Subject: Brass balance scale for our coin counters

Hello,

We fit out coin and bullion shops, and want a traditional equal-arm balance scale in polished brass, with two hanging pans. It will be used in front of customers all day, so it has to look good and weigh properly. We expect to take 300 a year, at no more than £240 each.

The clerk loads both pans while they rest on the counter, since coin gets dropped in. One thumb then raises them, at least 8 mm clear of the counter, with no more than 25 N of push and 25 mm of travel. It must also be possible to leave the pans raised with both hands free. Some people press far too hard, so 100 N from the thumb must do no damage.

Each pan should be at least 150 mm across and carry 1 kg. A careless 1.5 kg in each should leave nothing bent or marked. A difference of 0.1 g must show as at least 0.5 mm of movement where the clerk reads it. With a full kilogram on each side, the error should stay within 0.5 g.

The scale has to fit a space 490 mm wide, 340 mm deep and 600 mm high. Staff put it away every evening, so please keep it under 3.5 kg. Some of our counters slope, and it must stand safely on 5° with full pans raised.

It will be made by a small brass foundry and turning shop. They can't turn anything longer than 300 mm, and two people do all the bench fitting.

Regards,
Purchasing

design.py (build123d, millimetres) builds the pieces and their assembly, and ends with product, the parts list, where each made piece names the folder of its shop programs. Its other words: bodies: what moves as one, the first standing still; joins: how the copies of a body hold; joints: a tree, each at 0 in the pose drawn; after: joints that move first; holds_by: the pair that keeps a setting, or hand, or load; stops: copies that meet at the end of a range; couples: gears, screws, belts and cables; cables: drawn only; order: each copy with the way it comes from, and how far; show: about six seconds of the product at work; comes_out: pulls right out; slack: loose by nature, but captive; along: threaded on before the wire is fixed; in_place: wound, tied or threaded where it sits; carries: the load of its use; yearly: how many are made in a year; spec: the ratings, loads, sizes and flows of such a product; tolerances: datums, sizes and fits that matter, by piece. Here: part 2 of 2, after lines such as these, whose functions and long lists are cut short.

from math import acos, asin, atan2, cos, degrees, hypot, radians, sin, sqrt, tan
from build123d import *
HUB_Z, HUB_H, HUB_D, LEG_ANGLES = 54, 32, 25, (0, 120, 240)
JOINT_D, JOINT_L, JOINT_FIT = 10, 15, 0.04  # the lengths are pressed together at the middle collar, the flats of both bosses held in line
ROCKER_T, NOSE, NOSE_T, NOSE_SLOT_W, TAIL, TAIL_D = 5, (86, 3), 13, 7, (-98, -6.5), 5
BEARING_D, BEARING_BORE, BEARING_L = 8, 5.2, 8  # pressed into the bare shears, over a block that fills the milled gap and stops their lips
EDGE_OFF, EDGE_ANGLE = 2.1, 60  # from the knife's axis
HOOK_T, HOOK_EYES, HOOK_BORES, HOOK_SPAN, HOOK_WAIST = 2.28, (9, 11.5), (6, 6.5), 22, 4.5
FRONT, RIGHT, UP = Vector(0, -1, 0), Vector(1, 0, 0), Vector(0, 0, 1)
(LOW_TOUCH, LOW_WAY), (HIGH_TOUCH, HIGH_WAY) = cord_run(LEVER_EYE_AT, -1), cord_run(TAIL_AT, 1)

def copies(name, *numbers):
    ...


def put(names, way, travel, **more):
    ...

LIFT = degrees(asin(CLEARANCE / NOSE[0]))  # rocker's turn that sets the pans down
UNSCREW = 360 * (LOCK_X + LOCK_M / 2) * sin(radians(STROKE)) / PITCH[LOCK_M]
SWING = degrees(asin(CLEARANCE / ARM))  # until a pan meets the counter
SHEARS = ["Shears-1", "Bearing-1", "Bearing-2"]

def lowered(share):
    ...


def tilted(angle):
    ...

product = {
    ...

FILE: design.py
    "order": [
        {"put": ["Hub-1"]},
        *[put(leg, FRONT.rotate(Axis.Z, a), 10) for leg, a in zip(("Front leg-1", "Rear leg-1", "Rear leg-2"), LEG_ANGLES)],
        # the rocker is rolled tail first through the pillar's slot
        {"group": "pillar", "steps": [{"put": ["Rocker-1"]}, {"put": ["Upper pillar-1"], "along": "Rocker-1"}, put("Rocker axle-1", -RIGHT, 25),
                                      put("Lower pillar-1", -UP, 20), put("Pulley-1", FRONT, 30), put("Pulley axle-1", -RIGHT, 25), put("Top finial-1", UP, 15)]},
        put("@pillar", UP, 20),
        {"group": "post", "steps": [{"put": ["Lever post-1"]}, put("Lock nut-1", UP, 55)]},
        put("@post", -UP, 55),
        put("Lever-1", FRONT + UP * 0.1, 190), put("Lever pin-1", -RIGHT, 15), put("Thumb screw-1", UP, 30),
        {"group": "shears", "steps": [{"put": ["Shears-1"]}, put("Bearing-1", -FRONT, 12), put("Bearing-2", FRONT, 12)]},
        {"group": "beam", "steps": [
            {"put": ["Beam-1"]}, put("Hook-1, Hook-2", -UP, 30),
            *[put(f"End knife-{n}", FRONT, 20, aside={f"Hook-{n}": UP * (HOOK_BORES[0] / 2 - EDGE_OFF)}) for n in (1, 2)],  # a hook held against the roof has its eye in line
            put("End finial-1", -RIGHT, 10), put("End finial-2", RIGHT, 10), put("Pointer-1", UP, 10), put("@shears", UP, 130),
            # the centre knife passes through the front bearing; the beam's arms take the thrust, and the shears hang loose
            put("Centre knife-1", FRONT, 35, aside={copy: UP * (EDGE_OFF - BEARING_BORE / 2) for copy in SHEARS}),
            put("Stirrup-1", -UP, 15), put("Stirrup screw-1", -FRONT, 10), put("Stirrup screw-2", FRONT, 10), put("Drop finial-1", -UP, 10)]},
        put("@beam", -UP, 25), put("Suspension pin-1", -RIGHT, 25), put("Knob-1", -RIGHT, 10), put("Knob-2", RIGHT, 10),
        put("Cord ring-1", LOW_WAY, 15), put("Cord ring-2", HIGH_WAY, 15),
        {"put": copies("Ring", 1, 2), "in_place": "opened"},
        # the chains go on before these rings are closed
        *[{"put": [chain], "in_place": "threaded"} for chain in copies("Chain", *range(1, 7))],
        put("Pan-1", -RIGHT, 100), put("Pan-2", RIGHT, 100),
        {"put": copies("Pan ring", *range(1, 7)), "in_place": "opened"},
    ],
    "show": [
        {"move": {"unscrew": UNSCREW, **lowered(1)}, "seconds": 1.5},
        {"move": lowered(0), "seconds": 1},
        {"move": tilted(0.9 * SWING), "seconds": 1}, {"move": tilted(-0.6 * SWING), "seconds": 1.2}, {"move": tilted(0), "seconds": 0.8},
        {"move": lowered(1), "seconds": 1},
    ],
    "tolerances": {"Upper pillar": {"features": [{"at": [(JOINT_D + JOINT_FIT) / 2, 0, -JOINT_L / 2], "size": "h7"}]}},  # the spigot, in its H7 bore
    "carries": [{"on": [pan], "newtons": 10} for pan in ("Pan-1", "Pan-2")],  # raised, it stands on a slope of 12 degrees empty and of about 8 with this load
    "spec": {"size": [440, 300, 545], "grams": 2700, "loads": [{"joint": "press", "newtons": 100}],  # a thumb's full force on the stop
             "work": [{"drive": "press", "by": "finger", "out": "lift", "travel": LIFT, "newtons": 30 * NOSE[0]}]},  # 30 N hang on the nose with 1 kg in each pan
}
